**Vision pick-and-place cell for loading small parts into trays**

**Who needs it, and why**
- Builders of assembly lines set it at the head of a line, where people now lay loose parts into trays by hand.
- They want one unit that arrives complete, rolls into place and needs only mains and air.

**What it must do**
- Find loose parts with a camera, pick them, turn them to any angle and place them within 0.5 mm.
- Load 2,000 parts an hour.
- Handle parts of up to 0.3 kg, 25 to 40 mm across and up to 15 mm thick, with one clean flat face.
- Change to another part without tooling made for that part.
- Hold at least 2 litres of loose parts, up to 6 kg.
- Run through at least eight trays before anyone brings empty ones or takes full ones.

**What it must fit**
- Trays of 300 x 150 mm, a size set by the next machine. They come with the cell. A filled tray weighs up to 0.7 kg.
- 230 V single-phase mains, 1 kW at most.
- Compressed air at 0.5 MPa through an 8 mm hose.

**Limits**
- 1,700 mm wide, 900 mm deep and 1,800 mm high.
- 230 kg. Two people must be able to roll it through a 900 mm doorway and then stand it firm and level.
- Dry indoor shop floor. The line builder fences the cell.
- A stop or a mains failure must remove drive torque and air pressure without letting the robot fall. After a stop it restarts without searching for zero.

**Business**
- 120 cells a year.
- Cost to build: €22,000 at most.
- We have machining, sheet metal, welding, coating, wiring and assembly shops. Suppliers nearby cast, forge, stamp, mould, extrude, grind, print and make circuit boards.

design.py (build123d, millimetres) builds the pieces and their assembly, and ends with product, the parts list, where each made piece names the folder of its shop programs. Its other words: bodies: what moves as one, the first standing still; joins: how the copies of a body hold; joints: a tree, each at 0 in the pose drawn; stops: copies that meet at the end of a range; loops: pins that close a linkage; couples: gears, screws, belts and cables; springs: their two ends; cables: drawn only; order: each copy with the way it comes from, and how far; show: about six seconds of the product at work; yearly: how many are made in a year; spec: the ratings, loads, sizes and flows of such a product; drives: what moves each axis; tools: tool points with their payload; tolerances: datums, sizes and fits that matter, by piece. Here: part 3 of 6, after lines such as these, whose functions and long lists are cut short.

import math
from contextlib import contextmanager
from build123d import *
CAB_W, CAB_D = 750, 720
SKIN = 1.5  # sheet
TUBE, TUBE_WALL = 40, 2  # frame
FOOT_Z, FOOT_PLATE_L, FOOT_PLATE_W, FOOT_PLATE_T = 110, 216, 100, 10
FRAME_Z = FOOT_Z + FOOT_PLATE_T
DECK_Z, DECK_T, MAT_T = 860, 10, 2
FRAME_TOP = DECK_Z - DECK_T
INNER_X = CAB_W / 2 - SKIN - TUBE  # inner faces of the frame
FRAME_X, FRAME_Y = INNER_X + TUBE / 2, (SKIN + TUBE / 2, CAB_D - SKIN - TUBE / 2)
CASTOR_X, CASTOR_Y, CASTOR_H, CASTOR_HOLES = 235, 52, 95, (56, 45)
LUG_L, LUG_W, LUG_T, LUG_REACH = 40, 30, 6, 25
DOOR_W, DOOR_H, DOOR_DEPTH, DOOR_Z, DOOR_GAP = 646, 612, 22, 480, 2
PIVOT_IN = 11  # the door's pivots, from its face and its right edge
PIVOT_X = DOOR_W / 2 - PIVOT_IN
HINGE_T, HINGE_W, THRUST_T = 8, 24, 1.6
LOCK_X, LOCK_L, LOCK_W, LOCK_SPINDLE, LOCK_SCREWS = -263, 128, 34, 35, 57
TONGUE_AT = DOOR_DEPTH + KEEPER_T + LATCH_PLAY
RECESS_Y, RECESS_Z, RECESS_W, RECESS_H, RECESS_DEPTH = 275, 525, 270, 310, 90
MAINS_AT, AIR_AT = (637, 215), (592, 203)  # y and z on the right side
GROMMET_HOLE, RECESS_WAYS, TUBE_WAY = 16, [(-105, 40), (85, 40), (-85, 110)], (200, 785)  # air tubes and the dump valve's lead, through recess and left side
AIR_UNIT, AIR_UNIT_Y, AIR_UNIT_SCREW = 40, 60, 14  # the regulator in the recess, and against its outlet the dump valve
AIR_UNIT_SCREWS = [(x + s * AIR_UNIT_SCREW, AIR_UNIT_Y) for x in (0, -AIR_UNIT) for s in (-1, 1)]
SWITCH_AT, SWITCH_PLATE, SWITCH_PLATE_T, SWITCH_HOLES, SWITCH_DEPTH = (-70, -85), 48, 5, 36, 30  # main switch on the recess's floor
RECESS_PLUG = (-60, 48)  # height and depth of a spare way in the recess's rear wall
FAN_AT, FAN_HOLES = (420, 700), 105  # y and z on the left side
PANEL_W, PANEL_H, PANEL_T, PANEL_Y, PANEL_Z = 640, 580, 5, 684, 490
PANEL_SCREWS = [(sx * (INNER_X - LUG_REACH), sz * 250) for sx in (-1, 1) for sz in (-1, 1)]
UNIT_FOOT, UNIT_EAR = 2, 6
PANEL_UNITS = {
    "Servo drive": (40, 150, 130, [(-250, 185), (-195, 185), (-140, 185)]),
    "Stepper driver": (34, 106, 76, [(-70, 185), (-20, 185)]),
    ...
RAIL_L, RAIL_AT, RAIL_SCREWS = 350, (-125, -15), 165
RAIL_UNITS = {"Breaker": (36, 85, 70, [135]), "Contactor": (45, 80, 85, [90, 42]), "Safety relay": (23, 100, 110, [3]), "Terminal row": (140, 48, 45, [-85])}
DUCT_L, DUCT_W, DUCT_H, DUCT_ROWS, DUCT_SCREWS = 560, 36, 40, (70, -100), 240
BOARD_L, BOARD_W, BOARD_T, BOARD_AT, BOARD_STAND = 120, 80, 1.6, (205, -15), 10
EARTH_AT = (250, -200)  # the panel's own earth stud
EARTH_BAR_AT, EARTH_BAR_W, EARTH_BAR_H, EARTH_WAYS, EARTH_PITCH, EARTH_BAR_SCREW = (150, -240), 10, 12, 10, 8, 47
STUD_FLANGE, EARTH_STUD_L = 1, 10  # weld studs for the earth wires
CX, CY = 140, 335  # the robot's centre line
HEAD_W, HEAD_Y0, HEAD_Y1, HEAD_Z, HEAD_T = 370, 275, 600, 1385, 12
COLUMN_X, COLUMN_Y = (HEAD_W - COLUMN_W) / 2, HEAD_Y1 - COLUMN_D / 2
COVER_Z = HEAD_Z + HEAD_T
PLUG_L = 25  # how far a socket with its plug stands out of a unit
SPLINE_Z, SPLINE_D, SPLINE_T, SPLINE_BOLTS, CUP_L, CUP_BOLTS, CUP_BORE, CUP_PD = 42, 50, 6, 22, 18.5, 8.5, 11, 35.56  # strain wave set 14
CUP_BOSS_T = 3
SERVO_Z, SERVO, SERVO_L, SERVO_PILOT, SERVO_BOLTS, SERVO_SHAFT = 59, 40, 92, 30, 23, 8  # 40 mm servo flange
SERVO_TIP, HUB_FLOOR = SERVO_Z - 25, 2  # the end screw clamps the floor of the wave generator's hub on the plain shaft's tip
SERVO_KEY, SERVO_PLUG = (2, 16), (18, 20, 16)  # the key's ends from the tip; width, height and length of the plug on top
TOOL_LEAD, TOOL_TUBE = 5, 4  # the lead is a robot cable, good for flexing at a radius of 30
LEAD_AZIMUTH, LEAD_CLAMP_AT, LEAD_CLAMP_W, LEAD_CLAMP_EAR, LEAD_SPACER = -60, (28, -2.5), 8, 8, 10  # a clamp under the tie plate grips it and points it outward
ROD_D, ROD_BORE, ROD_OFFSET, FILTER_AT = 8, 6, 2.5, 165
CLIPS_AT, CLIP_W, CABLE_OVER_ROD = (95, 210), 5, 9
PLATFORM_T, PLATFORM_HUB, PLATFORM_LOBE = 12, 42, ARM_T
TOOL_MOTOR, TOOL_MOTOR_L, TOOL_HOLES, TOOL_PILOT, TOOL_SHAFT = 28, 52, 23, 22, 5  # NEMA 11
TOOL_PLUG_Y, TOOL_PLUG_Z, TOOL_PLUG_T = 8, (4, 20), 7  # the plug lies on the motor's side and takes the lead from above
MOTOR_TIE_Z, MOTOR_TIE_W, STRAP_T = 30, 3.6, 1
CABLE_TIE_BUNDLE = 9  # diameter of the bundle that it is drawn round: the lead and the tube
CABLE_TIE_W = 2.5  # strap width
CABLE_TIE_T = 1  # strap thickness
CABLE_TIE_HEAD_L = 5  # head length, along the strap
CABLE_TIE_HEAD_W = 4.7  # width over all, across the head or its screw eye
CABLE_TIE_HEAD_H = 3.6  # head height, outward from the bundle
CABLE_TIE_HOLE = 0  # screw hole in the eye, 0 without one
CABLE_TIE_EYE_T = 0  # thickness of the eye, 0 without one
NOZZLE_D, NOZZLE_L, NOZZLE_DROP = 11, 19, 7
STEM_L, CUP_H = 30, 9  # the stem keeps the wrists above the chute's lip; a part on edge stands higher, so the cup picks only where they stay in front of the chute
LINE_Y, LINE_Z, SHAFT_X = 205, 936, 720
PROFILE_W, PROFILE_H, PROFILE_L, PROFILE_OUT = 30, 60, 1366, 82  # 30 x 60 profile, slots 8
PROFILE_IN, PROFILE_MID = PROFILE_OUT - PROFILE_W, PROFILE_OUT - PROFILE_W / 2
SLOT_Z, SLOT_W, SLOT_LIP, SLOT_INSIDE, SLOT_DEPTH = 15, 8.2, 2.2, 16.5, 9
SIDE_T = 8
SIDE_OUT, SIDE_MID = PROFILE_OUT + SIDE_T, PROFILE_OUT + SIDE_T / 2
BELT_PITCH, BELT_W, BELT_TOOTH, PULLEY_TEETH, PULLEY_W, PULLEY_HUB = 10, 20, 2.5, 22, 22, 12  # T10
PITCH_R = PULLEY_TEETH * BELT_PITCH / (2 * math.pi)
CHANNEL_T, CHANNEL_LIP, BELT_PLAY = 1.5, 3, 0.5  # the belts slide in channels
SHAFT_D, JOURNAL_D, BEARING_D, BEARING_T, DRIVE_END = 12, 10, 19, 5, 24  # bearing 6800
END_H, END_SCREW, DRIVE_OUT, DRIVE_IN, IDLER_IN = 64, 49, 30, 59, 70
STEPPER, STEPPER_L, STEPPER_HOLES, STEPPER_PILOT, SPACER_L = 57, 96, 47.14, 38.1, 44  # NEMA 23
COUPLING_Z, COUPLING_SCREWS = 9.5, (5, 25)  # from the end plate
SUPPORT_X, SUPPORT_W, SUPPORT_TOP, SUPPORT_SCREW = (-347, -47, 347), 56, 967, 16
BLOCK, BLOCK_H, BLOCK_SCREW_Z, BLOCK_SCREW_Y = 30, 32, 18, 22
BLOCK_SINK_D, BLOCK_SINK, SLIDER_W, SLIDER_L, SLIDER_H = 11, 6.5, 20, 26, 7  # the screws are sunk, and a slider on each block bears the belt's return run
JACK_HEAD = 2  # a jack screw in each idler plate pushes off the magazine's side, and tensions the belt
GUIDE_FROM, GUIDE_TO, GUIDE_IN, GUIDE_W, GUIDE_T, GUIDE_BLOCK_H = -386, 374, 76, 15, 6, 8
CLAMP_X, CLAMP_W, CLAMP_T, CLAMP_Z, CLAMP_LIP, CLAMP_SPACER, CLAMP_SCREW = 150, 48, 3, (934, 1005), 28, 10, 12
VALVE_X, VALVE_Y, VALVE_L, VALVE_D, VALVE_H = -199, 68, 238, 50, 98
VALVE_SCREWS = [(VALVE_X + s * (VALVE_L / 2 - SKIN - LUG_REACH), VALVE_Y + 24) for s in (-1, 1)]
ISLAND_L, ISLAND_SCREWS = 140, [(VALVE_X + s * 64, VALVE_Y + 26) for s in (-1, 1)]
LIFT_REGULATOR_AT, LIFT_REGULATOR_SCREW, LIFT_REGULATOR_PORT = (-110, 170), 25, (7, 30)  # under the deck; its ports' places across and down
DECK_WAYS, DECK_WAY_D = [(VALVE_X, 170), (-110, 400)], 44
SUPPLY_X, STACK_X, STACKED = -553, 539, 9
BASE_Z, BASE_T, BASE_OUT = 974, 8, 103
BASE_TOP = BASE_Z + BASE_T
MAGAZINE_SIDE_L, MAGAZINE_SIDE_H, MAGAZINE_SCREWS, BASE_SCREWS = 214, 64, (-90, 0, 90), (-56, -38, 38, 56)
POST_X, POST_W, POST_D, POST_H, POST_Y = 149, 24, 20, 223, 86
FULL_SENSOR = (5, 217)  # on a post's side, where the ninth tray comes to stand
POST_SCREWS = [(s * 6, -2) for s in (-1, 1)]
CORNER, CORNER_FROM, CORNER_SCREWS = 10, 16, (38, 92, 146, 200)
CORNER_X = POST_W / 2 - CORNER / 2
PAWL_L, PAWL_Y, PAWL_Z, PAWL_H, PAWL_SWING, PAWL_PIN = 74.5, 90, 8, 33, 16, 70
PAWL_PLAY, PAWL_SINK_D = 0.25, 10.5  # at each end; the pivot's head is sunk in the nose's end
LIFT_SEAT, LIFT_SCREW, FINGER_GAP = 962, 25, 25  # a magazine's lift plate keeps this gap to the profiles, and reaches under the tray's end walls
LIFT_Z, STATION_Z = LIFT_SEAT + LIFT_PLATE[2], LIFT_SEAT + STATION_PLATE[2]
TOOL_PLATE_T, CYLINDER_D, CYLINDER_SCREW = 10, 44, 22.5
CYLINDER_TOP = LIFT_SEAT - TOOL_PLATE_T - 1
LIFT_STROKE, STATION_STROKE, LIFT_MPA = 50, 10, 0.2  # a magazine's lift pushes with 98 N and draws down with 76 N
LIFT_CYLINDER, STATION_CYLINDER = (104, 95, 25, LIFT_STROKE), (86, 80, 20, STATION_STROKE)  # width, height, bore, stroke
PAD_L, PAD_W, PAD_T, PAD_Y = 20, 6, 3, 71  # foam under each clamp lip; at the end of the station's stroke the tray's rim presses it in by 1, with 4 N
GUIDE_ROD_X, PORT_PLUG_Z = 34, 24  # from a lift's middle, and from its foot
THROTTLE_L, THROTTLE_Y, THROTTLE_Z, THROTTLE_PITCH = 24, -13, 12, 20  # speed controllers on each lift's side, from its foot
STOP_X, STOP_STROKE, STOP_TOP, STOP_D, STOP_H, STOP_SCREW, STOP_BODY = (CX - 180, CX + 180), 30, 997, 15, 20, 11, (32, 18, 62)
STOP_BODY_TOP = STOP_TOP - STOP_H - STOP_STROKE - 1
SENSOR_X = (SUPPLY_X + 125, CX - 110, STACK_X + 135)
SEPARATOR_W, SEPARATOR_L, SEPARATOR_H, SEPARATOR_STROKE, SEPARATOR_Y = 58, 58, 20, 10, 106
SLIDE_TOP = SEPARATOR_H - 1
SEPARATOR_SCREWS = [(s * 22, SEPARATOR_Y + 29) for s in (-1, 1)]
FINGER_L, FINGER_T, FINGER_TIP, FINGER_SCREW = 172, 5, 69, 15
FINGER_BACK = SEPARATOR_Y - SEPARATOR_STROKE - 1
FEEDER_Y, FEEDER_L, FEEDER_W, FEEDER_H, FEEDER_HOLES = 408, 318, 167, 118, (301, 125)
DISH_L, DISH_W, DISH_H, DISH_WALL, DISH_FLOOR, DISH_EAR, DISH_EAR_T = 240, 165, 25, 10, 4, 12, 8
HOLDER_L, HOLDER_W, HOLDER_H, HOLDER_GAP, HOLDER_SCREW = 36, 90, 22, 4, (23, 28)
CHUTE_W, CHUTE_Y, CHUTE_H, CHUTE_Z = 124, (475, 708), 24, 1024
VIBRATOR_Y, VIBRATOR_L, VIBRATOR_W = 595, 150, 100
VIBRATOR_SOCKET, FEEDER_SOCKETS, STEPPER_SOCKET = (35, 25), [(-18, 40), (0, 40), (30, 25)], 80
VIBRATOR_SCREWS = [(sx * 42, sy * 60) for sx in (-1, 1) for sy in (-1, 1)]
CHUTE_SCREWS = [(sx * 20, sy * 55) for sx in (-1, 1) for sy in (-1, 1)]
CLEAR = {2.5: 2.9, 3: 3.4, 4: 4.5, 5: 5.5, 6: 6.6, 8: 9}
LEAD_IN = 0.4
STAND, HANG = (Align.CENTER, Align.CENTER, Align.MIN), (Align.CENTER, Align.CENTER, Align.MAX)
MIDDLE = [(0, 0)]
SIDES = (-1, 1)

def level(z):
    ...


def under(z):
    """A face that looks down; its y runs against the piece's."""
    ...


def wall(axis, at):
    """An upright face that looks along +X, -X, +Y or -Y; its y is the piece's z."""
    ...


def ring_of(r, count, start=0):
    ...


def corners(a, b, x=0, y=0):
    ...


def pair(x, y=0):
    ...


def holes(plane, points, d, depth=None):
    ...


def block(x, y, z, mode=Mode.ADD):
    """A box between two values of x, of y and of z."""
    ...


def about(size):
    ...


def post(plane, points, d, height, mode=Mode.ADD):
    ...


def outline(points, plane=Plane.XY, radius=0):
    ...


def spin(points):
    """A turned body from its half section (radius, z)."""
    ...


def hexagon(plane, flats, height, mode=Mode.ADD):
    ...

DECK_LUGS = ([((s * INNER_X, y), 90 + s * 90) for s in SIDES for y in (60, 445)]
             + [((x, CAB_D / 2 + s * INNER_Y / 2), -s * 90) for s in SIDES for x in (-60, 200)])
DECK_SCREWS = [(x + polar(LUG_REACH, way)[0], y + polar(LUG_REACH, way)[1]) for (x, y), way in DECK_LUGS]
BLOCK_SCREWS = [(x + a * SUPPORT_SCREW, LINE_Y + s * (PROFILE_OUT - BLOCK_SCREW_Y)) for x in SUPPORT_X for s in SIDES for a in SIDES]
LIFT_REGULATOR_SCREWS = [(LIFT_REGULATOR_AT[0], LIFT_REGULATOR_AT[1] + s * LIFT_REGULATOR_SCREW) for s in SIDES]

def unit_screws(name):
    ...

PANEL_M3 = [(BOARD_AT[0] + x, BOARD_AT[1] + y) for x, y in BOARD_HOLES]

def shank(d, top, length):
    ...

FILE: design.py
def make_flexspline():
    with BuildPart() as cup:
        r, t, low, b = 0.4965 * CUP_PD, 0.012 * CUP_PD, -CUP_L, 11.5
        spin([(CUP_BORE / 2, low), (b, low), (b, low + t / 2), (r - 4 * t, low + t / 2), (r - t / 2, low + 4 * t), (r - t / 2, -t), (r, 0), (r, SPLINE_T), (r - 1.5 * t, SPLINE_T),
              (r - 1.5 * t, low + 4.5 * t), (r - 4.5 * t, low + 1.5 * t), (b, low + 1.5 * t), (b, low + CUP_BOSS_T), (CUP_BORE / 2, low + CUP_BOSS_T)])
        holes(Plane.XY, ring_of(CUP_BOLTS, 6, 30), 3.5)
    return cup.part


def make_wave_generator():
    """Its cam floats on the hub by an Oldham coupling, and so finds its own centre in the mesh; the two are drawn as one"""
    with BuildPart() as plug:
        r, race, bore, tip = 0.475 * CUP_PD, 0.41 * CUP_PD, SERVO_SHAFT / 2 + 0.01, SERVO_TIP - SPLINE_Z
        spin([(CLEAR[3] / 2, tip - HUB_FLOOR), (7, tip - HUB_FLOOR), (7, -3), (10, -3), (10, 0), (r, 0), (r, 5.7), (race + 1, 5.7), (race + 1, 3), (race - 1, 3), (race - 1, 5.7),
              (7, 5.7), (7, 8), (bore + LEAD_IN, 8), (bore, 8 - LEAD_IN), (bore, tip), (CLEAR[3] / 2, tip)])
        block(about(3.02), (0, 5.4), (tip, 8), Mode.SUBTRACT)  # keyway
    return plug.part


SERVO_STATOR, SERVO_BRAKE = 54, 20


def servo_section(z0, z1):
    with BuildSketch(level(z0)) as sketch:
        Rectangle(SERVO, SERVO)
        chamfer(sketch.vertices(), 3)
    extrude(sketch.sketch, z1 - z0)


def make_servo_stator():
    """Flange on z = 0, with housing, windings, bearings and shaft seal."""
    with BuildPart() as stator:
        servo_section(0, SERVO_STATOR)
        post(under(0), MIDDLE, SERVO_PILOT, 2.5)
        post(level(10), MIDDLE, 20.6, 36, Mode.SUBTRACT)
        holes(Plane.XY, MIDDLE, SERVO_SHAFT + 0.06)
        holes(Plane.XY, ring_of(SERVO_BOLTS, 2, 45), CLEAR[4])
        post(level(5), ring_of(SERVO_BOLTS, 4, 45), 8, SERVO_L, Mode.SUBTRACT)
    return stator.part


def make_servo_brake():
    with BuildPart() as brake:
        servo_section(SERVO_STATOR, SERVO_STATOR + SERVO_BRAKE)
        post(level(SERVO_STATOR + 4), MIDDLE, 28.6, 3.4, Mode.SUBTRACT)
        holes(level(SERVO_STATOR), MIDDLE, SERVO_SHAFT + 0.2)
        holes(level(SERVO_STATOR), ring_of(SERVO_BOLTS, 4, 45), 8)
        block(about(SERVO_PLUG[0]), (-SERVO / 2 - SERVO_PLUG[1], -SERVO / 2), (SERVO_STATOR + 2, SERVO_STATOR + 2 + SERVO_PLUG[2]))  # socket and angled plug
    return brake.part


def make_servo_encoder():
    with BuildPart() as encoder:
        servo_section(SERVO_STATOR + SERVO_BRAKE, SERVO_L)
        chamfer(encoder.edges().group_by(Axis.Z)[-1], 1.5)
        post(level(SERVO_STATOR + SERVO_BRAKE), MIDDLE, 27, 12, Mode.SUBTRACT)
        holes(level(SERVO_L), ring_of(SERVO_BOLTS, 4, 45), 8)
    return encoder.part


def make_servo_rotor():
    """Plain keyed shaft with a tapped end, magnets, brake disc and code disc."""
    with BuildPart() as rotor:
        r, tip, disc, code = SERVO_SHAFT / 2, SERVO_TIP - SERVO_Z, SERVO_STATOR + 4.2, SERVO_STATOR + SERVO_BRAKE + 5
        spin([(0, tip), (r - LEAD_IN, tip), (r, tip + LEAD_IN), (r, 10.2), (10, 10.2), (10, 45.8), (r, 45.8), (r, disc), (14, disc), (14, disc + 3), (r, disc + 3),
              (r, code), (12, code), (12, code + 1), (0, code + 1)])
        block(about(3), (0, 5.2), [tip + z for z in SERVO_KEY])
        holes(under(tip), MIDDLE, 3, 8)
    return rotor.part


def make_tool_motor():
    with BuildPart() as motor:
        with BuildSketch() as plan:
            Rectangle(TOOL_MOTOR, TOOL_MOTOR)
            chamfer(plan.vertices(), 1.5)
        extrude(amount=TOOL_MOTOR_L)
        post(under(0), MIDDLE, TOOL_PILOT, 2)
        post(level(4), MIDDLE, 15.4, 26, Mode.SUBTRACT)
        holes(Plane.XY, MIDDLE, TOOL_SHAFT + 0.06)
        holes(under(0), corners(TOOL_HOLES, TOOL_HOLES), 2.5, 5)
        holes(level(TOOL_MOTOR_L), MIDDLE, 6, 5)
        block((TOOL_MOTOR / 2, TOOL_MOTOR / 2 + TOOL_PLUG_T), [TOOL_PLUG_Y + v for v in about(9)], TOOL_PLUG_Z)  # latching plug
    return motor.part


def make_tool_rotor():
    """Its hollow shaft is round, so that the nozzle's close bore keeps the vacuum."""
    with BuildPart() as rotor:
        r, tip = TOOL_SHAFT / 2, -PLATFORM_T / 2 - NOZZLE_DROP - 8
        spin([(1.25, tip), (r, tip), (r, 4.2), (7.5, 4.2), (7.5, 29.8), (r, 29.8), (r, TOOL_MOTOR_L - 5.5), (1.25, TOOL_MOTOR_L - 5.5)])
    return rotor.part


def make_swivel_elbow():
    with BuildPart() as elbow:
        shank(6, 0, 4.5)
        hexagon(Plane.XY, 10, 5)
        post(level(5), MIDDLE, 11, 14)
        post(Plane((0, 0, 13), z_dir=(1, 0, 0)), MIDDLE, 9.5, 16)
        holes(under(-4.5), MIDDLE, 2.5, 19)
        holes(wall("+X", 16), [(0, 13)], 4.1, 16)
    return elbow.part


def make_cup_stem():
    with BuildPart() as stem:
        hexagon(under(0), 8, 5)
        spin([(0, 5), (2.5, 5), (2.5, 0), (3.75, 0), (3.75, -STEM_L), (0, -STEM_L)])
        Hole(1.25)
        holes(under(-STEM_L), MIDDLE, 5, 6)
    return stem.part


def make_suction_cup():
    with BuildPart() as cup:
        spin([(1.25, 5), (2.5, 5), (2.5, 0), (4, 0), (4, -4), (3, -5), (10, 0.6 - CUP_H), (10, -CUP_H), (9.2, -CUP_H), (1.25, -6)])
    return cup.part


def make_vacuum_filter():
    """With its clip, which grips a rod on the z axis; the clip's jaws are drawn as a closed ring"""
    with BuildPart() as part:
        with Locations((15, 0, 0)):
            Cylinder(8, 42)
            Cylinder(4.5, 62)
            Hole(2.05)
        Cylinder(6, 8)
        block((0, 9), about(5), about(8))
        Hole(ROD_D / 2)
    return part.part


def make_cable_clip():
    """Two jaws, for the rod on the z axis and for the cable, drawn as closed rings"""
    with BuildPart() as clip:
        with BuildSketch():
            for x, d in ((0, ROD_D), (-CABLE_OVER_ROD, TOOL_LEAD)):
                with Locations((x, 0)):
                    Circle(d / 2 + 1.5)
                    Circle(d / 2, mode=Mode.SUBTRACT)
        extrude(amount=CLIP_W / 2, both=True)
    return clip.part


def make_lead_clamp():
    """A P-clip round the lead on the x axis; its ear lies toward -y."""
    with BuildPart() as clamp:
        r = TOOL_LEAD / 2 + STRAP_T
        with BuildSketch(Plane.YZ):
            Circle(r)
            with Locations((0, r)):
                Rectangle(LEAD_CLAMP_EAR + 4, 2 * STRAP_T, align=Align.MAX)
            Circle(TOOL_LEAD / 2, mode=Mode.SUBTRACT)
        extrude(amount=LEAD_CLAMP_W / 2, both=True)
        holes(Plane.XY, [(0, -LEAD_CLAMP_EAR)], CLEAR[3])
    return clamp.part


def make_cable_tie_tie():
    r = CABLE_TIE_BUNDLE / 2
    with BuildPart() as tie:
        with Locations((-r - CABLE_TIE_T / 2, 0, -r - CABLE_TIE_HEAD_H / 2)):
            Box(CABLE_TIE_HEAD_L, CABLE_TIE_HEAD_W, CABLE_TIE_HEAD_H)
            fillet(tie.edges().filter_by(Axis.Z), CABLE_TIE_HEAD_L / 5)
            fillet(tie.faces().sort_by(Axis.Z)[0].edges(), CABLE_TIE_T / 3)
            Box(CABLE_TIE_T * 2, CABLE_TIE_W + 0.6, CABLE_TIE_HEAD_H, mode=Mode.SUBTRACT)  # the slot for the tail
            Box(CABLE_TIE_T, CABLE_TIE_W, CABLE_TIE_HEAD_H)  # the tail, cut flush
        with BuildSketch(Plane.XZ):  # the strap leaves the head sideways and comes back down into it
            Circle(r + CABLE_TIE_T)
            with Locations((-(r + CABLE_TIE_T) / 2, -(r + CABLE_TIE_T) / 2)):
                Rectangle(r + CABLE_TIE_T, r + CABLE_TIE_T)
            Circle(r, mode=Mode.SUBTRACT)
            with Locations((-r / 2, -r / 2)):
                Rectangle(r, r, mode=Mode.SUBTRACT)
        extrude(amount=CABLE_TIE_W / 2, both=True)
        if CABLE_TIE_HOLE:  # the screw eye below the head, its back flush with the head's side, so that the tail runs along the wall
            with BuildSketch(Plane((-r - CABLE_TIE_T / 2 - CABLE_TIE_HEAD_L / 2, 0, -r - CABLE_TIE_HEAD_H - CABLE_TIE_HOLE), (0, 1, 0), (1, 0, 0))):
                Circle(CABLE_TIE_HOLE)
                with Locations((0, CABLE_TIE_HOLE / 2 + 0.5)):
                    Rectangle(1.4 * CABLE_TIE_HOLE, CABLE_TIE_HOLE + 1)
                Circle(CABLE_TIE_HOLE / 2, mode=Mode.SUBTRACT)
            extrude(amount=CABLE_TIE_EYE_T)
    return tie.part

def make_motor_tie():
    """Drawn tight round the tool motor, and the lead above its plug."""
    r, out = TOOL_MOTOR / 2, TOOL_MOTOR / 2 + TOOL_LEAD
    bundle = outline([(-r, -r), (r, -r), (out, TOOL_PLUG_Y - 3), (out, TOOL_PLUG_Y + 3), (r, r), (-r, r)], radius=2)
    with BuildPart() as tie:
        with BuildSketch():
            add(bundle)
            offset(amount=STRAP_T)
            add(bundle, mode=Mode.SUBTRACT)
        extrude(amount=MOTOR_TIE_W / 2, both=True)
        block((-r - 4, -r - STRAP_T / 2), about(5), about(MOTOR_TIE_W + 2))  # head
    return tie.part


def belt_point(s, h):
    """s along the loop from the top of the left pulley, h outside the pitch line."""
    run, bend = 2 * SHAFT_X, math.pi * PITCH_R
    side = 1 if s < run + bend else -1
    s %= run + bend
    turn = max(s - run, 0) / PITCH_R
    return side * (min(s, run) - SHAFT_X + (PITCH_R + h) * math.sin(turn)), side * (PITCH_R + h) * math.cos(turn)


BELT_TEETH = round(4 * SHAFT_X / BELT_PITCH) + PULLEY_TEETH
TOOTH = [(-2.65, -1), (-1.74, -1 - BELT_TOOTH), (1.74, -1 - BELT_TOOTH), (2.65, -1)]


def make_belt():
    with BuildSketch() as back:
        SlotCenterToCenter(2 * SHAFT_X, 2 * PITCH_R + 2)
    teeth = Wire.make_polygon([belt_point((k + 0.5) * BELT_PITCH + u, h) for k in range(BELT_TEETH) for u, h in TOOTH])
    with BuildPart() as belt:
        extrude(Face(back.wire(), [teeth]), BELT_W, dir=(0, 0, 1))
    return belt.part


def make_pulley():
    """Its hub points to +z."""
    with BuildPart() as pulley:
        with BuildSketch():
            Circle(PITCH_R - 1.1)
            with PolarLocations(PITCH_R - 2.4, PULLEY_TEETH, 90 + 180 / PULLEY_TEETH):
                Polygon((-1.4, -1.95), (1.6, -3.2), (1.6, 3.2), (-1.4, 1.95), align=None, mode=Mode.SUBTRACT)
        extrude(amount=PULLEY_W / 2, both=True)
        post(level(PULLEY_W / 2), MIDDLE, 30, PULLEY_HUB)
        Hole(SHAFT_D / 2 + 0.015)  # H8
        holes(wall("+X", 15), [(0, (PULLEY_W + PULLEY_HUB) / 2)], 5, 15)
    return pulley.part


def make_belt_channel():
    with BuildPart() as channel:
        inside = BELT_W + 2 * BELT_PLAY
        Box(PROFILE_L, inside + 4, CHANNEL_T + CHANNEL_LIP, align=STAND)
        block(about(PROFILE_L), about(inside), (CHANNEL_T, CHANNEL_T + CHANNEL_LIP), Mode.SUBTRACT)
    return channel.part


def make_return_slider():
    """Crowned along the belt, so that the splice rides over it."""
    with BuildPart() as slider:
        Box(SLIDER_W, SLIDER_L, SLIDER_H, align=STAND)
        fillet(slider.edges().filter_by(Axis.Y).group_by(Axis.Z)[-1], SLIDER_H - 1)
    return slider.part


def make_lip_pad():
    with BuildPart() as pad:
        Box(PAD_L, PAD_W, PAD_T, align=HANG)
    return pad.part


def make_conveyor_motor():
    with BuildPart() as motor:
        with BuildSketch():
            RectangleRounded(STEPPER, STEPPER, 4)
        extrude(amount=STEPPER_L)
        post(under(0), MIDDLE, STEPPER_PILOT, 1.6)
        post(level(10), MIDDLE, 35.4, 60, Mode.SUBTRACT)
        holes(level(10), MIDDLE, 8.06, 12)
        holes(Plane.XY, corners(STEPPER_HOLES, STEPPER_HOLES), 5)
        for x, y in corners(STEPPER, STEPPER):
            block((x - 10, x + 10), (y - 10, y + 10), (5, STEPPER_L), Mode.SUBTRACT)
        post(wall("-X", -STEPPER / 2), [(0, STEPPER_SOCKET)], 17, PLUG_L)
    return motor.part


def make_conveyor_rotor():
    with BuildPart() as rotor:
        spin([(0, -19), (4, -19), (4, 10.2), (17.5, 10.2), (17.5, 69.8), (0, 69.8)])
        block((3.5, 4), about(8), (-19, -4), Mode.SUBTRACT)
    return rotor.part


def make_coupling():
    with BuildPart() as coupling:
        bore, deep = JOURNAL_D / 2 + 0.02, DRIVE_END - COUPLING_Z
        spin([(bore, 0), (12.5, 0), (12.5, 10), (11, 10), (11, 20), (12.5, 20), (12.5, 30), (4.01, 30), (4.01, deep), (bore, deep)])
        holes(wall("+X", 12.5), [(0, z) for z in COUPLING_SCREWS], 5, 12.5)
    return coupling.part


def make_cylinder_body(width, height, bore, stroke):
    """A guided air cylinder; its top is z = 0."""
    with BuildPart() as body:
        Box(width, CYLINDER_D, height, align=HANG)
        for x in (-32, -10, 10, 32):  # switch grooves
            block((x - 2, x + 2), (-CYLINDER_D / 2, 4 - CYLINDER_D / 2), (-height, 0), Mode.SUBTRACT)
        holes(Plane.XY, pair(GUIDE_ROD_X), 12.1)
        holes(Plane.XY, MIDDLE, 12.1, 20)
        holes(level(-18), MIDDLE, bore + 0.1, stroke + 10)
        holes(Plane.XZ, pair(CYLINDER_SCREW, LINE_Z - SLOT_Z - CYLINDER_TOP), CLEAR[5])
        for z in (THROTTLE_Z - height, THROTTLE_Z + THROTTLE_PITCH - height):  # speed controllers with their needles
            post(wall("-X", -width / 2), [(-THROTTLE_Y, z)], 13, THROTTLE_L)
            post(wall("-Y", THROTTLE_Y), [(-width / 2 - 9, z)], 7, 14)
        with BuildSketch(wall("-Y", -CYLINDER_D / 2)) as spare:  # plug in a spare port
            with Locations((0, PORT_PLUG_Z - height)):
                Circle(4.5)
                RegularPolygon(2.5, 6, major_radius=False, mode=Mode.SUBTRACT)
        extrude(spare.sketch, 1)
    return body.part


def make_cylinder_slide(width, height, bore, stroke):
    with BuildPart() as slide:
        block(about(width - 2), about(36), (1, 1 + TOOL_PLATE_T))
        post(under(1), pair(GUIDE_ROD_X), 12, height - 2)
        post(under(1), MIDDLE, 12, stroke + 20)
        post(under(-18 - stroke), MIDDLE, bore, 10)
        holes(level(1 + TOOL_PLATE_T), pair(LIFT_SCREW), 5, TOOL_PLATE_T)
    return slide.part


def make_stop_body():
    with BuildPart() as body:
        Box(*STOP_BODY, align=HANG)
        holes(Plane.XY, MIDDLE, 6.1, 16)
        holes(level(-15), MIDDLE, 10.1, STOP_STROKE + 7)
        holes(Plane.XZ, pair(STOP_SCREW, LINE_Z - SLOT_Z - STOP_BODY_TOP), CLEAR[5])
    return body.part


def make_stop_rod():
    with BuildPart() as rod:
        top = STOP_STROKE + 1
        spin([(0, -22), (5, -22), (5, -15), (3, -15), (3, top), (2, top), (2, top + 8), (0, top + 8)])
    return rod.part


def make_separator_body():
    """A twin-rod cylinder; y runs outward from the conveyor's middle."""
    with BuildPart() as body:
        block(about(SEPARATOR_W), (SEPARATOR_Y, SEPARATOR_Y + SEPARATOR_L), (0, SEPARATOR_H))
        holes(wall("-Y", SEPARATOR_Y), pair(10, SEPARATOR_H / 2), 8.1, 22)
        holes(wall("-Y", SEPARATOR_Y + 20), pair(10, SEPARATOR_H / 2), 16.1, SEPARATOR_STROKE + 8)
        holes(Plane.XY, SEPARATOR_SCREWS, CLEAR[4])
        for y in (18, 46):  # push-in elbows
            post(level(SEPARATOR_H), [(0, SEPARATOR_Y + y)], 11, 14)
    return body.part


def make_separator_slide():
    with BuildPart() as slide:
        block(about(SEPARATOR_W - 2), (FINGER_BACK - TOOL_PLATE_T, FINGER_BACK), (1, SLIDE_TOP))
        post(wall("+Y", FINGER_BACK), pair(10, SEPARATOR_H / 2), 8, SEPARATOR_STROKE + 22)
        post(wall("+Y", SEPARATOR_Y + 20), pair(10, SEPARATOR_H / 2), 16, 8)
        holes(level(SLIDE_TOP), pair(FINGER_SCREW, FINGER_BACK - TOOL_PLATE_T / 2), 4, 7)
    return slide.part


def make_tray_sensor():
    with BuildPart() as sensor:
        block(about(12), (-8, 14), (0, 14))
        holes(Plane.XY, MIDDLE, CLEAR[5])
        holes(level(14), MIDDLE, 9, 6)
    return sensor.part


def make_valve_island():
    with BuildPart() as island:
        block(about(ISLAND_L), about(38), (0, 16))
        with Locations((0, 0, 16)), GridLocations(17, 0, 6, 1):
            Box(15, 34, 62, align=STAND)
        holes(Plane.XY, [(x - VALVE_X, 0) for x, _ in ISLAND_SCREWS], CLEAR[5])
    return island.part


def make_feeder():
    with BuildPart() as feeder:
        block(about(FEEDER_L), about(FEEDER_W), (0, 8))
        block(about(FEEDER_L - 34), about(FEEDER_W), (0, FEEDER_H - 14))
        block(about(FEEDER_L - 60), about(FEEDER_W - 20), (0, FEEDER_H))
        block(about(FEEDER_L - 6), about(HOLDER_W + 10), (FEEDER_H - 10, FEEDER_H))
        holes(Plane.XY, corners(*FEEDER_HOLES), CLEAR[6])
        holes(level(FEEDER_H), corners(DISH_L + 2 * HOLDER_SCREW[0], 2 * HOLDER_SCREW[1]), 5, 10)
        post(wall("-X", 17 - FEEDER_L / 2), [(-y, z) for y, z in FEEDER_SOCKETS], 15, PLUG_L)  # M12: supply, data, hopper output
    return feeder.part


def make_vibrator():
    """Its leaf springs lean back against the flow: it feeds toward +y."""
    with BuildPart() as vibrator:
        top = CHUTE_Z - DECK_Z
        block(about(VIBRATOR_W), about(VIBRATOR_L), (0, 8))
        block(about(66), about(VIBRATOR_L - 10), (0, top - 60))
        for y in (-48, 58):  # leaf springs
            extrude(outline([(y, top - 60), (y + 3, top - 60), (y - 9, top - 12), (y - 12, top - 12)], Plane.YZ), 25, both=True)
        block(about(40), about(60), (0, top - 22))
        block(about(56), about(130), (top - 12, top))
        holes(Plane.XY, VIBRATOR_SCREWS, CLEAR[6])
        holes(level(top), CHUTE_SCREWS, 4, 9)
        post(wall("+X", 33), [VIBRATOR_SOCKET], 15, PLUG_L)
    return vibrator.part


def make_edge_trim(length):
    """Grips a sheet's edge, which lies on z = 0."""
    with BuildPart() as trim:
        block(about(length), about(5.5), (-9, 2))
        block(about(length), about(SKIN), (-9, 0), Mode.SUBTRACT)
    return trim.part


# ================================================================ Where each copy goes, in the order of assembly
X, Y, Z = Vector(1, 0, 0), Vector(0, 1, 0), Vector(0, 0, 1)
FLIP = Rot(180, 0, 0)
PLACES, BODIES, JOINS, STEPS = {}, {"frame": []}, [], [[]]
GROUPS, JOINTS, LOOPS, COUPLES, DRIVES, SPRINGS, STOPS = [], [], [], [], [], [], []


def frame(origin, x=X, z=Z):
    return Plane(origin, x, z).location


def axis_of(place, direction=Z):
    return (place * Pos(direction)).position - place.position


def numbers(vector):
    return [round(v, 4) for v in vector]


def copy_of(name, place, body="frame"):
    PLACES.setdefault(name, []).append(place)
    BODIES.setdefault(body, []).append(copy := f"{name}-{len(PLACES[name])}")
    return copy


def step(copies, way=Z, travel=60, path=None):
    way_in = {"path": [numbers(Vector(move)) for move in path]} if path else {"from": numbers(way), "travel": travel}
    STEPS[-1].append({"put": copies, **(way_in if STEPS[-1] else {})})


def put(name, place, way=Z, travel=60, body="frame", path=None):
    step([copy := copy_of(name, place, body)], way, travel, path)
    return copy


def put_all(name, places, way=Z, travel=60, body="frame"):
    step(copies := [copy_of(name, place, body) for place in places], way, travel)
    return copies


def put_unit(parts, way=Z, travel=60):
    """The parts of one bought unit: name, place and, if it moves, body."""
    step(copies := [copy_of(*part) for part in parts], way, travel)
    return copies


def screw(name, face, points, z=0, body="frame", flip=False, travel=None):
    """Screws, or nuts, that bear on a face at these points."""
    places = [face * Pos(x, y, z) * (FLIP if flip else Location()) for x, y in points]
    length = name.partition(",")[0].rpartition("x")[2]
    return put_all(name, places, axis_of(places[0]), travel or (int(length) + 2 if length.isdigit() else 12), body)


def join(how, copies, *others):
    JOINS.extend([copy, other, how] for copy in ([copies] if isinstance(copies, str) else copies) for other in others)


@contextmanager
def aside(name, way=Z, travel=100, path=None):
    """What is built by itself first, and then goes in as one."""
    STEPS.append([])
    yield
    GROUPS.append({"group": name, "steps": STEPS.pop()})
    step(["@" + name], way, travel, path)


def joint(name, kind, on, moves, at, axis, span=None, **more):
    JOINTS.append({"name": name, "type": kind, "on": on, "moves": moves, "at": numbers(at), "axis": numbers(axis), **({"range": span} if span else {}), **more})


def drive(name, by, rated, peak, speed, brake=False):
    DRIVES.append({"joint": name, "by": by, "rated": rated, "peak": peak, "speed": speed, "brake": brake})


def earth_terminal(name, seat, body="frame"):
    """The terminal of one earth wire, on a stud."""
    EARTH_STUDS[name] = seat
    for piece, z in (("Toothed washer", 0), ("Earth ring terminal", 0.5), ("Nyloc nut M4", 1.5)):
        put(piece, seat * Pos(0, 0, z), axis_of(seat), 12, body)


def earth_stud(name, at, carrier, body="frame"):
    """A weld stud, masked in coating."""
    join("weld", put("Earth stud", at, axis_of(at), 20, body), carrier)
    earth_terminal(name, at * Pos(0, 0, STUD_FLANGE), body)


HERE, EARTH_STUDS = Location(), {}

# ---- Cabinet: MIG welded, ground and coated as one
with aside("cabinet"):
    def cross_rail(y, z):
        return frame((-INNER_X, y, z), Y, X)

    def side_rail(x, z):
        return frame((x, SKIN + TUBE, z), X, Y)

    uprights, cross_rails, side_rails = {}, {}, {}
    LOW, HIGH = FRAME_Z + TUBE / 2, FRAME_TOP - TUBE / 2
    for k, y in enumerate(FRAME_Y):
        uprights[-1, k] = put("Frame upright", Pos(-FRAME_X, y, FRAME_Z), Y)
        cross_rails[k, LOW] = put("Frame cross rail", cross_rail(y, LOW), X)
        uprights[1, k] = put("Frame upright", Pos(FRAME_X, y, FRAME_Z), X)
        for s in SIDES * (k == 0):
            side_rails[s, LOW] = put("Frame side rail", side_rail(s * FRAME_X, LOW), Y)
    for (s, k), upright in uprights.items():
        plate = frame((s * CAB_W / 2, k * CAB_D, FOOT_Z + FOOT_PLATE_T / 2), -s * X, Z * (s if k else -s))
        join("weld", put("Foot plate", plate, -Z), upright, cross_rails[k, LOW])
    floor_sheet = put("Floor sheet", Pos(0, CAB_D / 2, FRAME_Z + TUBE), Z, FRAME_TOP - FRAME_Z)
    join("weld", floor_sheet, cross_rails[0, LOW], cross_rails[1, LOW])
    earth_stud("cabinet", Pos(180, 520, FRAME_Z + TUBE + SKIN), floor_sheet)
    for k, s in enumerate(SIDES):
        cross_rails[k, HIGH] = put("Frame cross rail", cross_rail(FRAME_Y[k], HIGH))
        side_rails[s, HIGH] = put("Frame side rail", side_rail(s * FRAME_X, HIGH))
    for (s, k), upright in uprights.items():
        join("weld", [rail for z in (LOW, HIGH) for rail in (cross_rails[k, z], side_rails[s, z])], upright)
    for (x, y), way in DECK_LUGS:
        rail = side_rails[round(x / INNER_X), HIGH] if abs(x) == INNER_X else cross_rails[int(y > CAB_D / 2), HIGH]
        join("weld", put("Lug", Location((x, y, FRAME_TOP - LUG_T), way)), rail)
    for x, z in PANEL_SCREWS:
        s = round(x / abs(x))
        join("weld", put("Lug", frame((s * INNER_X, PANEL_Y, PANEL_Z + z), -s * X, Y), -Y), uprights[s, 1])
    PIVOTS = [frame((PIVOT_X, PIVOT_IN, DOOR_Z + s * (DOOR_H / 2 + THRUST_T)), X, -s * Z) for s in SIDES]
    for s, pivot in zip(SIDES, PIVOTS):
        join("weld", put("Hinge block", Pos(pivot.position - Z * HINGE_T * (s < 0)), -Y), uprights[1, 0])
    keeper = put("Door keeper", frame((-INNER_X, DOOR_DEPTH, DOOR_Z + LOCK_SPINDLE), X, Y), X)
    join("weld", keeper, uprights[-1, 0])
    with aside("right side", X, 120):
        right_skin = put("Right skin", frame((CAB_W / 2 - SKIN, 0, 0), Y, X))
        RECESS = frame((CAB_W / 2 - SKIN - RECESS_DEPTH, RECESS_Y, RECESS_Z), Y, X)
        recess_pan = put("Recess pan", RECESS, -X)
        join("weld", recess_pan, right_skin)
    join("weld", right_skin, uprights[1, 0], uprights[1, 1])
    join("weld", put("Left skin", frame((-CAB_W / 2, 0, 0), Y, X), -X), uprights[-1, 0], uprights[-1, 1])
    join("weld", put("Rear skin", frame((0, CAB_D - SKIN, 0), -X, Y), Y), uprights[-1, 1], uprights[1, 1])
    front_skin = put("Front skin", frame((0, SKIN, 0), X, -Y), -Y)
    join("weld", front_skin, uprights[-1, 0], uprights[1, 0])
    for x, y in [(s * FRAME_X, y) for s in SIDES for y in FRAME_Y]:
        with aside(f"foot {len(GROUPS)}", -Z, 60):
            put_unit([("Levelling foot", Pos(x, y, 0)), ("Foot pad", Pos(x, y, 0))])
            put("Thin nut M16", Pos(x, y, FOOT_Z - 8), Z, 60)
    for x, y in corners(2 * CASTOR_X, CAB_D - 2 * CASTOR_Y, 0, CAB_D / 2):
        plate = Location((x, y, FOOT_Z), -90)
        # A castor swivels and rolls; with the cell on its feet it hangs clear, and is drawn fast
        put_unit([("Castor fork", plate), ("Castor wheel", plate * frame((-25, 0, 37.5 - CASTOR_H), X, Y))], -Z)
        screw("Cap screw M6x10", plate, corners(*CASTOR_HOLES), -2.5, flip=True, travel=CASTOR_H)

# ---- Electrics and air
LEFT_WALL = frame((SKIN - CAB_W / 2, 0, 0), Y, X)
RIGHT_WALL = frame((CAB_W / 2, 0, 0), Y, X)
put("Fan", LEFT_WALL * Pos(*FAN_AT), X)
screw("Button screw M4x8, thread lock", LEFT_WALL, corners(FAN_HOLES, FAN_HOLES, *FAN_AT), -SKIN, flip=True)
for name, nut, at in (("Mains gland", "Lock nut M20", MAINS_AT), ("Air union", "Lock nut M16", AIR_AT)):
    put(name, RIGHT_WALL * Pos(*at), X)
    put(nut, RIGHT_WALL * Pos(*at, -SKIN) * FLIP, path=[-80 * X, 700 * Z])
put_all("Tube grommet", [RECESS * Pos(*at, SKIN) for at in RECESS_WAYS], X, 100)
put("Tube grommet", LEFT_WALL * Pos(*TUBE_WAY, -SKIN) * FLIP, -X, 10)
join("snap", put("Hole plug", RECESS * wall("-X", RECESS_W / 2 - SKIN).location * Pos(-RECESS_PLUG[0], RECESS_PLUG[1]), -Y, 10), recess_pan)
put("Filter regulator", RECESS * Pos(0, AIR_UNIT_Y, SKIN), X, 100)
put("Dump valve", RECESS * Pos(-AIR_UNIT, AIR_UNIT_Y, SKIN), X, 100)
screw("Cap screw M5x8", RECESS, AIR_UNIT_SCREWS, flip=True)
SWITCH = RECESS * Pos(*SWITCH_AT)
put("Main switch", SWITCH, path=[-80 * X, 500 * Z])
switch_handle = put_unit([("Main switch plate", SWITCH * Pos(0, 0, SKIN)), ("Main switch knob", SWITCH * Pos(0, 0, SKIN), "switch knob")], X, 100)
screw("Button screw M4x12", SWITCH, corners(SWITCH_HOLES, SWITCH_HOLES), SKIN + SWITCH_PLATE_T / 2, travel=100)
joint("main switch", "hinge", "frame", "switch knob", SWITCH.position, X, holds_by=switch_handle)  # its quarter turn ends at stops inside the switch
PANEL = frame((0, PANEL_Y, PANEL_Z), X, -Y)
PANEL_FACE = PANEL * Pos(0, 0, PANEL_T)
with aside("panel", path=[-60 * Y, 700 * Z]):
    put("Electrical panel", PANEL)
    for name, (_, _, _, places) in PANEL_UNITS.items():
        put_all(name, [PANEL_FACE * Pos(*p) for p in places], -Y)
        locked = name != "Encoder battery"  # thread lock would crack its ABS case
        screw("Button screw M4x8" + ", thread lock" * locked, PANEL_FACE, unit_screws(name), UNIT_FOOT)
    din_rail = put("DIN rail", PANEL_FACE * Pos(*RAIL_AT), -Y)
    screw("Button screw M4x8, thread lock", PANEL_FACE * Pos(*RAIL_AT), pair(RAIL_SCREWS), 1)
    for name, (_, _, _, places) in RAIL_UNITS.items():
        for x in places:
            join("clamp", put(name, PANEL_FACE * Pos(RAIL_AT[0] + x, RAIL_AT[1]), -X, RAIL_L), din_rail)
    for y in DUCT_ROWS:
        put("Wiring duct", PANEL_FACE * Pos(0, y), -Y)
        screw("Button screw M4x8, thread lock", PANEL_FACE, pair(DUCT_SCREWS, y), 2)
    screw("Standoff", PANEL_FACE, PANEL_M3)
    put("IO board", PANEL_FACE * Pos(*BOARD_AT, BOARD_STAND), -Y)
    screw("Button screw M3x8", PANEL_FACE, PANEL_M3, BOARD_STAND + BOARD_T)
    EARTH_BAR = PANEL_FACE * Pos(*EARTH_BAR_AT)
    put("Earth bar", EARTH_BAR, -Y)
    screw("Button screw M4x8, thread lock", EARTH_BAR, pair(EARTH_BAR_SCREW), UNIT_FOOT)
    screw("Button screw M4x16", PANEL, [EARTH_AT], flip=True)  # driven home from behind, it is the panel's stud
    earth_terminal("panel", PANEL_FACE * Pos(*EARTH_AT))
screw("Cap screw M6x12", PANEL_FACE, PANEL_SCREWS)

# ---- Door
with aside("door", -Y, 60):
    door = put("Door", frame((0, 0, DOOR_Z), X, Y), body="door")
    LOCK = frame((LOCK_X, 0, DOOR_Z), -X, Y)
    SPINDLE = LOCK * Pos(0, LOCK_SPINDLE)
    lock_case, lock_handle = put_unit([("Lock case", LOCK, "door"), ("Lock handle", SPINDLE, "lock")], -Y)
    screw("Button screw M4x6", LOCK, [(0, s * LOCK_SCREWS) for s in SIDES], SKIN, "door")
    earth_stud("door", frame((200, SKIN, 330), X, Y), door, "door")
put("Thrust washer", PIVOTS[0], -Y, 30)  # the door stands on it, and has as much play under the upper block
for pivot in PIVOTS:
    put("Door pivot, thread lock", pivot, path=[18 * axis_of(pivot), (-80, 90, 0), 720 * Z])
for name, depth in (("Lock tongue", 0), ("Button screw M5x8, thread lock", 3)):
    put(name, SPINDLE * Location((0, 0, TONGUE_AT + depth), 180), body="lock", path=[120 * Y, 60 * X, 400 * Z])
DOOR_OPEN = round(2 * math.degrees(math.atan((PIVOT_IN + DOOR_GAP) / PIVOT_IN)), 1)
joint("door", "hinge", "frame", "door", PIVOTS[0].position, Z, [0, DOOR_OPEN], after={"lock": 90})
joint("lock", "hinge", "door", "lock", SPINDLE.position, Y, holds_by=[lock_case, lock_handle])  # its quarter turn ends at stops inside the lock
STOPS += [{"joint": "door", "at": 0, "between": [door, keeper]}, {"joint": "door", "at": DOOR_OPEN, "between": [door, front_skin]}]

# ---- Deck
DECK = Pos(0, 0, DECK_Z)
with aside("deck"):
    deck = put("Deck", Pos(0, 0, FRAME_TOP))
    earth_stud("deck", Pos(230, 420, FRAME_TOP) * FLIP, deck)
    join("glue", put_all("Column bush", [Pos(CX + s * COLUMN_X, COLUMN_Y, FRAME_TOP) * FLIP for s in SIDES], -Z, 20), deck)
    put("Valve island", DECK * Pos(VALVE_X, ISLAND_SCREWS[0][1]))
    screw("Cap screw M5x25", DECK, ISLAND_SCREWS, 16)
    put("Lift regulator", Pos(*LIFT_REGULATOR_AT, FRAME_TOP), -Z)
    screw("Cap screw M5x12", Pos(0, 0, FRAME_TOP), LIFT_REGULATOR_SCREWS, -4, flip=True, travel=45)
    with aside("valve cover", Z, 100):
        valve_cover = put("Valve cover", frame((VALVE_X, VALVE_Y, DECK_Z + VALVE_H / 2), X, Y))
        for s, (x, y) in zip(SIDES, VALVE_SCREWS):
            join("weld", put("Lug", frame((x + s * LUG_REACH, y, DECK_Z), -s * X), -Z), valve_cover)
    screw("Cap screw M6x16", Pos(0, 0, FRAME_TOP), VALVE_SCREWS, flip=True)
screw("Countersunk screw M6x16", DECK, DECK_SCREWS)
join("glue", put("Mat", DECK, Z, 110), deck)
put_all("Deck bush", [DECK * Pos(*at, MAT_T) for at in DECK_WAYS], Z, 20)


# ---- Conveyor; s is -1 in front and 1 at the rear
def side_face(s, out, x=0, z=0):
    """Looks outward, with y up."""
    return frame((x, LINE_Y + s * out, z), -s * X, s * Y)


def outward(s, x, z):
    """Level, with y outward."""
    return frame((x, LINE_Y, z), s * X)


def end_plate_at(s, end):
    return frame((end * SHAFT_X, LINE_Y + s * SIDE_OUT, LINE_Z), -end * X, -s * Y)


def both_slots(xs):
    return [(x, LINE_Z + s * SLOT_Z) for x in xs for s in SIDES]


END_SCREWS = {end: both_slots([end * (SHAFT_X - END_SCREW - 2 * (end > 0))]) for end in SIDES}
SUPPORT_SCREWS = both_slots([x + a * SUPPORT_SCREW for x in SUPPORT_X for a in SIDES])
SIDE_SCREWS = both_slots([middle + x for middle in (SUPPLY_X, STACK_X) for x in MAGAZINE_SCREWS])
CLAMP_SCREWS = [(CLAMP_X + a * CLAMP_SCREW, LINE_Z + SLOT_Z) for a in SIDES]
LIFTS = {  # place, kind, cylinder, the top of its plate when down, and how far it stands raised
    "supply lift": (SUPPLY_X, "Lift", LIFT_CYLINDER, LIFT_Z, 0),
    "station lift": (CLAMP_X, "Station", STATION_CYLINDER, STATION_Z, 0),
    "stack lift": (STACK_X, "Lift", LIFT_CYLINDER, LIFT_Z, LIFT_STROKE)}
INSIDE_SCREWS = ([(x + a * CYLINDER_SCREW, LINE_Z - SLOT_Z) for x, *_ in LIFTS.values() for a in SIDES]
                 + [(x + a * STOP_SCREW, LINE_Z - SLOT_Z) for x in STOP_X for a in SIDES] + [(x, LINE_Z + SLOT_Z) for x in SENSOR_X])
SHAFT_BODY = {-1: "drive shaft", 1: "idler shaft"}
SHAFTS = {end: frame((end * SHAFT_X, LINE_Y, LINE_Z), end * X, Y) for end in SIDES}
shafts, pulleys, belts = {}, {}, {}
JACK_OUT = SHAFT_X - IDLER_IN - STACK_X - MAGAZINE_SIDE_L / 2 - JACK_HEAD


def side_screws(name, s, out, points):
    return screw(name, side_face(s, out), [(-s * x, z) for x, z in points])


def side_member(s):
    """A profile with its channel, slot nuts and end plates."""
    profile = put("Profile", frame((0, LINE_Y + s * PROFILE_MID, LINE_Z), Y, X))
    join("glue", put("Belt channel", Pos(0, LINE_Y + s * PROFILE_MID, LINE_Z + PROFILE_H / 2)), profile)
    points = END_SCREWS[-1] + END_SCREWS[1] + SUPPORT_SCREWS + SIDE_SCREWS + CLAMP_SCREWS
    put_all("Slot nut M6", [side_face(s, PROFILE_OUT - SLOT_LIP, x, z) for x, z in points], X, PROFILE_L)
    if s > 0:
        put_all("Slot nut M5", [side_face(-1, -PROFILE_IN - SLOT_LIP, x, z) for x, z in INSIDE_SCREWS], X, PROFILE_L)
    for end in SIDES:
        put("Idler end plate" if end > 0 else "Motor end plate" if s > 0 else "Drive end plate", end_plate_at(s, end), s * Y)
        side_screws("Cap screw M6x16", s, SIDE_OUT, END_SCREWS[end])
    screw("Hex screw M3x12, thread lock", end_plate_at(s, 1) * wall("+X", IDLER_IN).location, [(0, SIDE_T / 2)], JACK_OUT)


def shaft_bearing(s, end):
    """Pressed on its shaft by the inner ring; the outer ring slides in the end plate."""
    seat = end_plate_at(s, end) * Pos(0, 0, SIDE_T - BEARING_T)
    _, inner = put_unit([("Shaft bearing outer ring", seat), ("Shaft bearing inner ring", seat, SHAFT_BODY[end])], s * Y, 2 * DRIVE_END)
    join("press", inner, shafts[end])


def pulley_pair(s):
    for end in SIDES:
        at = frame((end * SHAFT_X, LINE_Y + s * PROFILE_MID, LINE_Z), end * X, -s * Y)
        pulleys[s, end] = put("Pulley", at, -Y, 2 * SIDE_OUT, SHAFT_BODY[end])
        put("Set screw M5x8, thread lock", at * frame((SHAFT_D / 2 - 1 + 8, 0, (PULLEY_W + PULLEY_HUB) / 2), Y, X), end * X, 12, SHAFT_BODY[end])


for s in SIDES:
    for x in SUPPORT_X:
        foot = put("Support block", frame((x, LINE_Y + s * PROFILE_OUT, DECK_Z), -s * X))
        join("glue", put("Return slider", Pos(x, LINE_Y + s * PROFILE_MID, DECK_Z + BLOCK_H), Z, 10), foot)
screw("Cap screw M6x35", DECK, BLOCK_SCREWS, BLOCK_H - BLOCK_SINK)
with aside("conveyor", Z, 130):
    side_member(1)
    for end in SIDES:
        with aside(f"{SHAFT_BODY[end]} with its bearing", -Y, 40):
            shafts[end] = put("Idler shaft" if end > 0 else "Drive shaft", SHAFTS[end], body=SHAFT_BODY[end])
            shaft_bearing(1, end)
    pulley_pair(1)
    put_all("Tray sensor", [side_face(-1, -PROFILE_IN, x, LINE_Z + SLOT_Z) for x in SENSOR_X], -Y)
    screw("Cap screw M5x14", side_face(-1, -PROFILE_IN), [(x, LINE_Z + SLOT_Z) for x in SENSOR_X], 8)
    for name, (x, kind, (_, _, bore, stroke), top, raised) in LIFTS.items():
        put("Lift spacer", side_face(-1, -PROFILE_IN, x, LINE_Z - SLOT_Z), -Y)
        at = Location((x, LINE_Y, CYLINDER_TOP), 180 * (x < VALVE_X))  # its ports look toward the valves
        cylinder = put_unit([(f"{kind} cylinder body", at), (f"{kind} cylinder slide", at * Pos(0, 0, raised), name)], -Y)
        screw("Cap screw M5x80", side_face(-1, CYLINDER_D / 2, x, LINE_Z - SLOT_Z), pair(CYLINDER_SCREW))
        put(f"{kind} plate", Pos(x, LINE_Y, LIFT_SEAT + raised), body=name)
        screw("Countersunk screw M5x16, thread lock", Pos(x, LINE_Y, top + raised), pair(LIFT_SCREW), body=name)
        joint(name, "slide", "frame", name, (x, LINE_Y, top + raised), Z, [-raised, stroke - raised])
        force = math.floor(LIFT_MPA * math.pi * bore ** 2 / 4)
        drive(name, cylinder, force, force, 100)
    for name, x in zip(("left stop", "right stop"), STOP_X):
        at = Pos(x, LINE_Y + CYLINDER_D / 2 - STOP_BODY[1] / 2, STOP_BODY_TOP)
        put("Stop spacer", side_face(-1, -PROFILE_IN, x, LINE_Z - SLOT_Z), -Y)
        cylinder = put_unit([("Stop cylinder body", at), ("Stop cylinder rod", at, name)], -Y)
        screw("Cap screw M5x55", side_face(-1, STOP_BODY[1] - CYLINDER_D / 2, x, LINE_Z - SLOT_Z), pair(STOP_SCREW))
        put("Stop pad", at * Pos(0, 0, STOP_STROKE + 1), Z, 12, name)  # set with thread lock
        joint(name, "slide", "frame", name, at.position, Z, [-STOP_STROKE, 0])
        drive(name, cylinder, 39, 39, 150)  # rising; it draws down with 25 N
    pulley_pair(-1)
    for end in SIDES:
        shaft_bearing(-1, end)
    with aside("front member", -Y, 60):
        side_member(-1)
    MOTOR_SEAT = frame((-SHAFT_X, LINE_Y + SIDE_OUT, LINE_Z), -X, Y)
    put("Coupling", MOTOR_SEAT * Pos(0, 0, COUPLING_Z), Y, 20, "drive shaft")
    put("Motor spacer", MOTOR_SEAT, Y)
    conveyor_motor = put_unit([("Conveyor motor", MOTOR_SEAT * Pos(0, 0, SPACER_L)), ("Conveyor motor rotor", MOTOR_SEAT * Pos(0, 0, SPACER_L), "drive shaft")], Y)
    screw("Cap screw M4x55", MOTOR_SEAT, corners(STEPPER_HOLES, STEPPER_HOLES), SPACER_L + 5)
    put_all("Set screw M5x8, thread lock", [MOTOR_SEAT * frame((flat + 8, 0, COUPLING_Z + z), Y, X) for flat, z in zip((4, 3.5), COUPLING_SCREWS)], -X, 40, "drive shaft")
    for s in SIDES:
        put_all("Support", [side_face(s, PROFILE_OUT, x) for x in SUPPORT_X], s * Y)
        side_screws("Cap screw M6x16", s, SIDE_OUT, SUPPORT_SCREWS)
        put("Supply side", side_face(s, PROFILE_OUT, SUPPLY_X), s * Y)
        put("Magazine side", side_face(s, PROFILE_OUT, STACK_X), s * Y)
        side_screws("Cap screw M6x16", s, SIDE_OUT, SIDE_SCREWS)
for s in SIDES:  # each belt is threaded round its pulleys and pinned, so it is changed with the conveyor standing
    belts[s] = copy_of("Belt", frame((0, LINE_Y + s * PROFILE_MID + BELT_W / 2, LINE_Z), X, -Y))
    STEPS[-1].append({"put": [belts[s]], "in_place": "threaded"})
for end, name in ((-1, "conveyor"), (1, "idler")):
    joint(name, "hinge", "frame", SHAFT_BODY[end], SHAFTS[end].position, -Y)
COUPLES += [{"follows": "idler", "drive": "conveyor", "between": [pulleys[s, -1], pulleys[s, 1]], "belt": belts[s]} for s in SIDES]
drive("conveyor", conveyor_motor, 1.5, 2, 490)

for s in SIDES:
    side_screws("Cap screw M6x16", s, SIDE_OUT, [(x + a * SUPPORT_SCREW, DECK_Z + BLOCK_SCREW_Z) for x in SUPPORT_X for a in SIDES])
    put_all("Guide block", [frame((x, LINE_Y + s * SIDE_MID, SUPPORT_TOP), -s * X) for x in SUPPORT_X])
    rail_top = SUPPORT_TOP + GUIDE_BLOCK_H + GUIDE_T
    put("Guide rail", frame((0, LINE_Y + s * SIDE_MID, rail_top - GUIDE_T / 2), X, -s * Z))
    screw("Cap screw M4x20", Pos(0, LINE_Y + s * SIDE_MID, rail_top), [(x + a * SUPPORT_SCREW, 0) for x in SUPPORT_X for a in SIDES])
    put("Clamp spacer", side_face(s, PROFILE_OUT, CLAMP_X, LINE_Z + SLOT_Z), s * Y)
    with aside(f"clamp lip {1 + (s > 0)}", s * Y, 60):
        lip = put("Clamp lip", frame((CLAMP_X, LINE_Y + s * (PROFILE_OUT + CLAMP_SPACER + CLAMP_T), CLAMP_Z[1]), -s * X, -s * Y))
        join("glue", put("Lip pad", Pos(CLAMP_X, LINE_Y + s * PAD_Y, CLAMP_Z[1] - CLAMP_T), -Z, 10), lip)
    side_screws("Cap screw M6x20", s, PROFILE_OUT + CLAMP_SPACER + CLAMP_T, CLAMP_SCREWS)

# ---- Magazines
# Supply: the lift takes the stack, the fingers draw back, the lift sets the stack on the belts, and the fingers wedge all but the lowest tray up again.
# Station: the lift runs to the end of its stroke, which sets the tray's height, and the lips' pads hold the tray down on it;
#   first against the right stop and then, with the belts run back, against the left one, so that the cup reaches all of it.
# Stack: the tray runs against the stop strips. The lift raises it under the stack, takes both past the pawls, and going down sets its notches on their noses.
#   With the ninth tray a sensor reports the stack full, and no more are sent.
for middle, kind in ((SUPPLY_X, "Supply"), (STACK_X, "Stack")):
    for s, where in zip(SIDES, ("front", "rear")):
        top = outward(s, middle, BASE_TOP)
        with aside(f"{kind.lower()} magazine {where}", Z, 40):
            base = put(f"{kind} base", frame((middle, LINE_Y, BASE_Z + BASE_T / 2), X, s * Z))
            for hand in SIDES:
                at = top * Pos(hand * POST_X, POST_Y)
                put("Right post" if hand > 0 else "Left post", at)
                screw("Cap screw M4x16", at, POST_SCREWS, -BASE_T, flip=True)
                put("Stop strip" if kind == "Stack" and s * hand > 0 else "Corner strip", at * Location((hand * CORNER_X, -(POST_D + CORNER) / 2, 0), 180 * (hand < 0)), -s * Y)
                screw("Button screw M4x30", at * wall("+Y", POST_D / 2).location, [(-hand * CORNER_X, z) for z in CORNER_SCREWS])
                if kind == "Stack":
                    name = f"{where} pawl {1 + (hand > 0)}"
                    pin = top * frame((hand * (POST_X - POST_W / 2), PAWL_Y, PAWL_Z), Y, -hand * X)
                    hinge = frame((pin * Pos(0, 0, PAWL_L / 2 + PAWL_PLAY)).position, -s * Y, -s * X)
                    pawl = put("Right pawl" if hand > 0 else "Left pawl", hinge, Z, 50, name)
                    put("Pawl pivot, thread lock", pin, axis_of(pin), PAWL_L + 12)
                    joint(name, "hinge", "frame", name, hinge.position, axis_of(hinge), [0, PAWL_SWING], holds_by="load")
                    STOPS += [{"joint": name, "at": at_angle, "between": [pawl, base]} for at_angle in (0, PAWL_SWING)]
            if kind == "Supply":
                name = f"{where} separator"
                cylinder = put_unit([("Separator cylinder body", top), ("Separator cylinder slide", top, name)])
                screw("Cap screw M4x25", top, SEPARATOR_SCREWS, SEPARATOR_H)
                joint(name, "slide", "frame", name, (top * Pos(0, SEPARATOR_Y, 10)).position, s * Y, [0, SEPARATOR_STROKE])
                drive(name, cylinder, 200, 200, 50)  # going in; it draws back with 150 N
        screw("Button screw M4x16", top, [(x, SIDE_MID) for x in BASE_SCREWS])
        if kind == "Supply":
            put("Finger plate", top * Pos(0, 0, SLIDE_TOP), Z, 20, name)
            screw("Button screw M4x10, thread lock", top, pair(FINGER_SCREW, FINGER_BACK - TOOL_PLATE_T / 2), SLIDE_TOP + FINGER_T, name)
FULL = frame((STACK_X + POST_X - POST_W / 2, LINE_Y + POST_Y + FULL_SENSOR[0], BASE_TOP + FULL_SENSOR[1]), -Z, -X)
put("Tray sensor", FULL, -X, 20)
screw("Cap screw M5x14", FULL, MIDDLE, 8, travel=30)

# ---- Columns and head plate: MIG welded and coated as one
HEAD_TOP, HEAD_UNDER = Pos(0, 0, COVER_Z), Pos(0, 0, HEAD_Z)
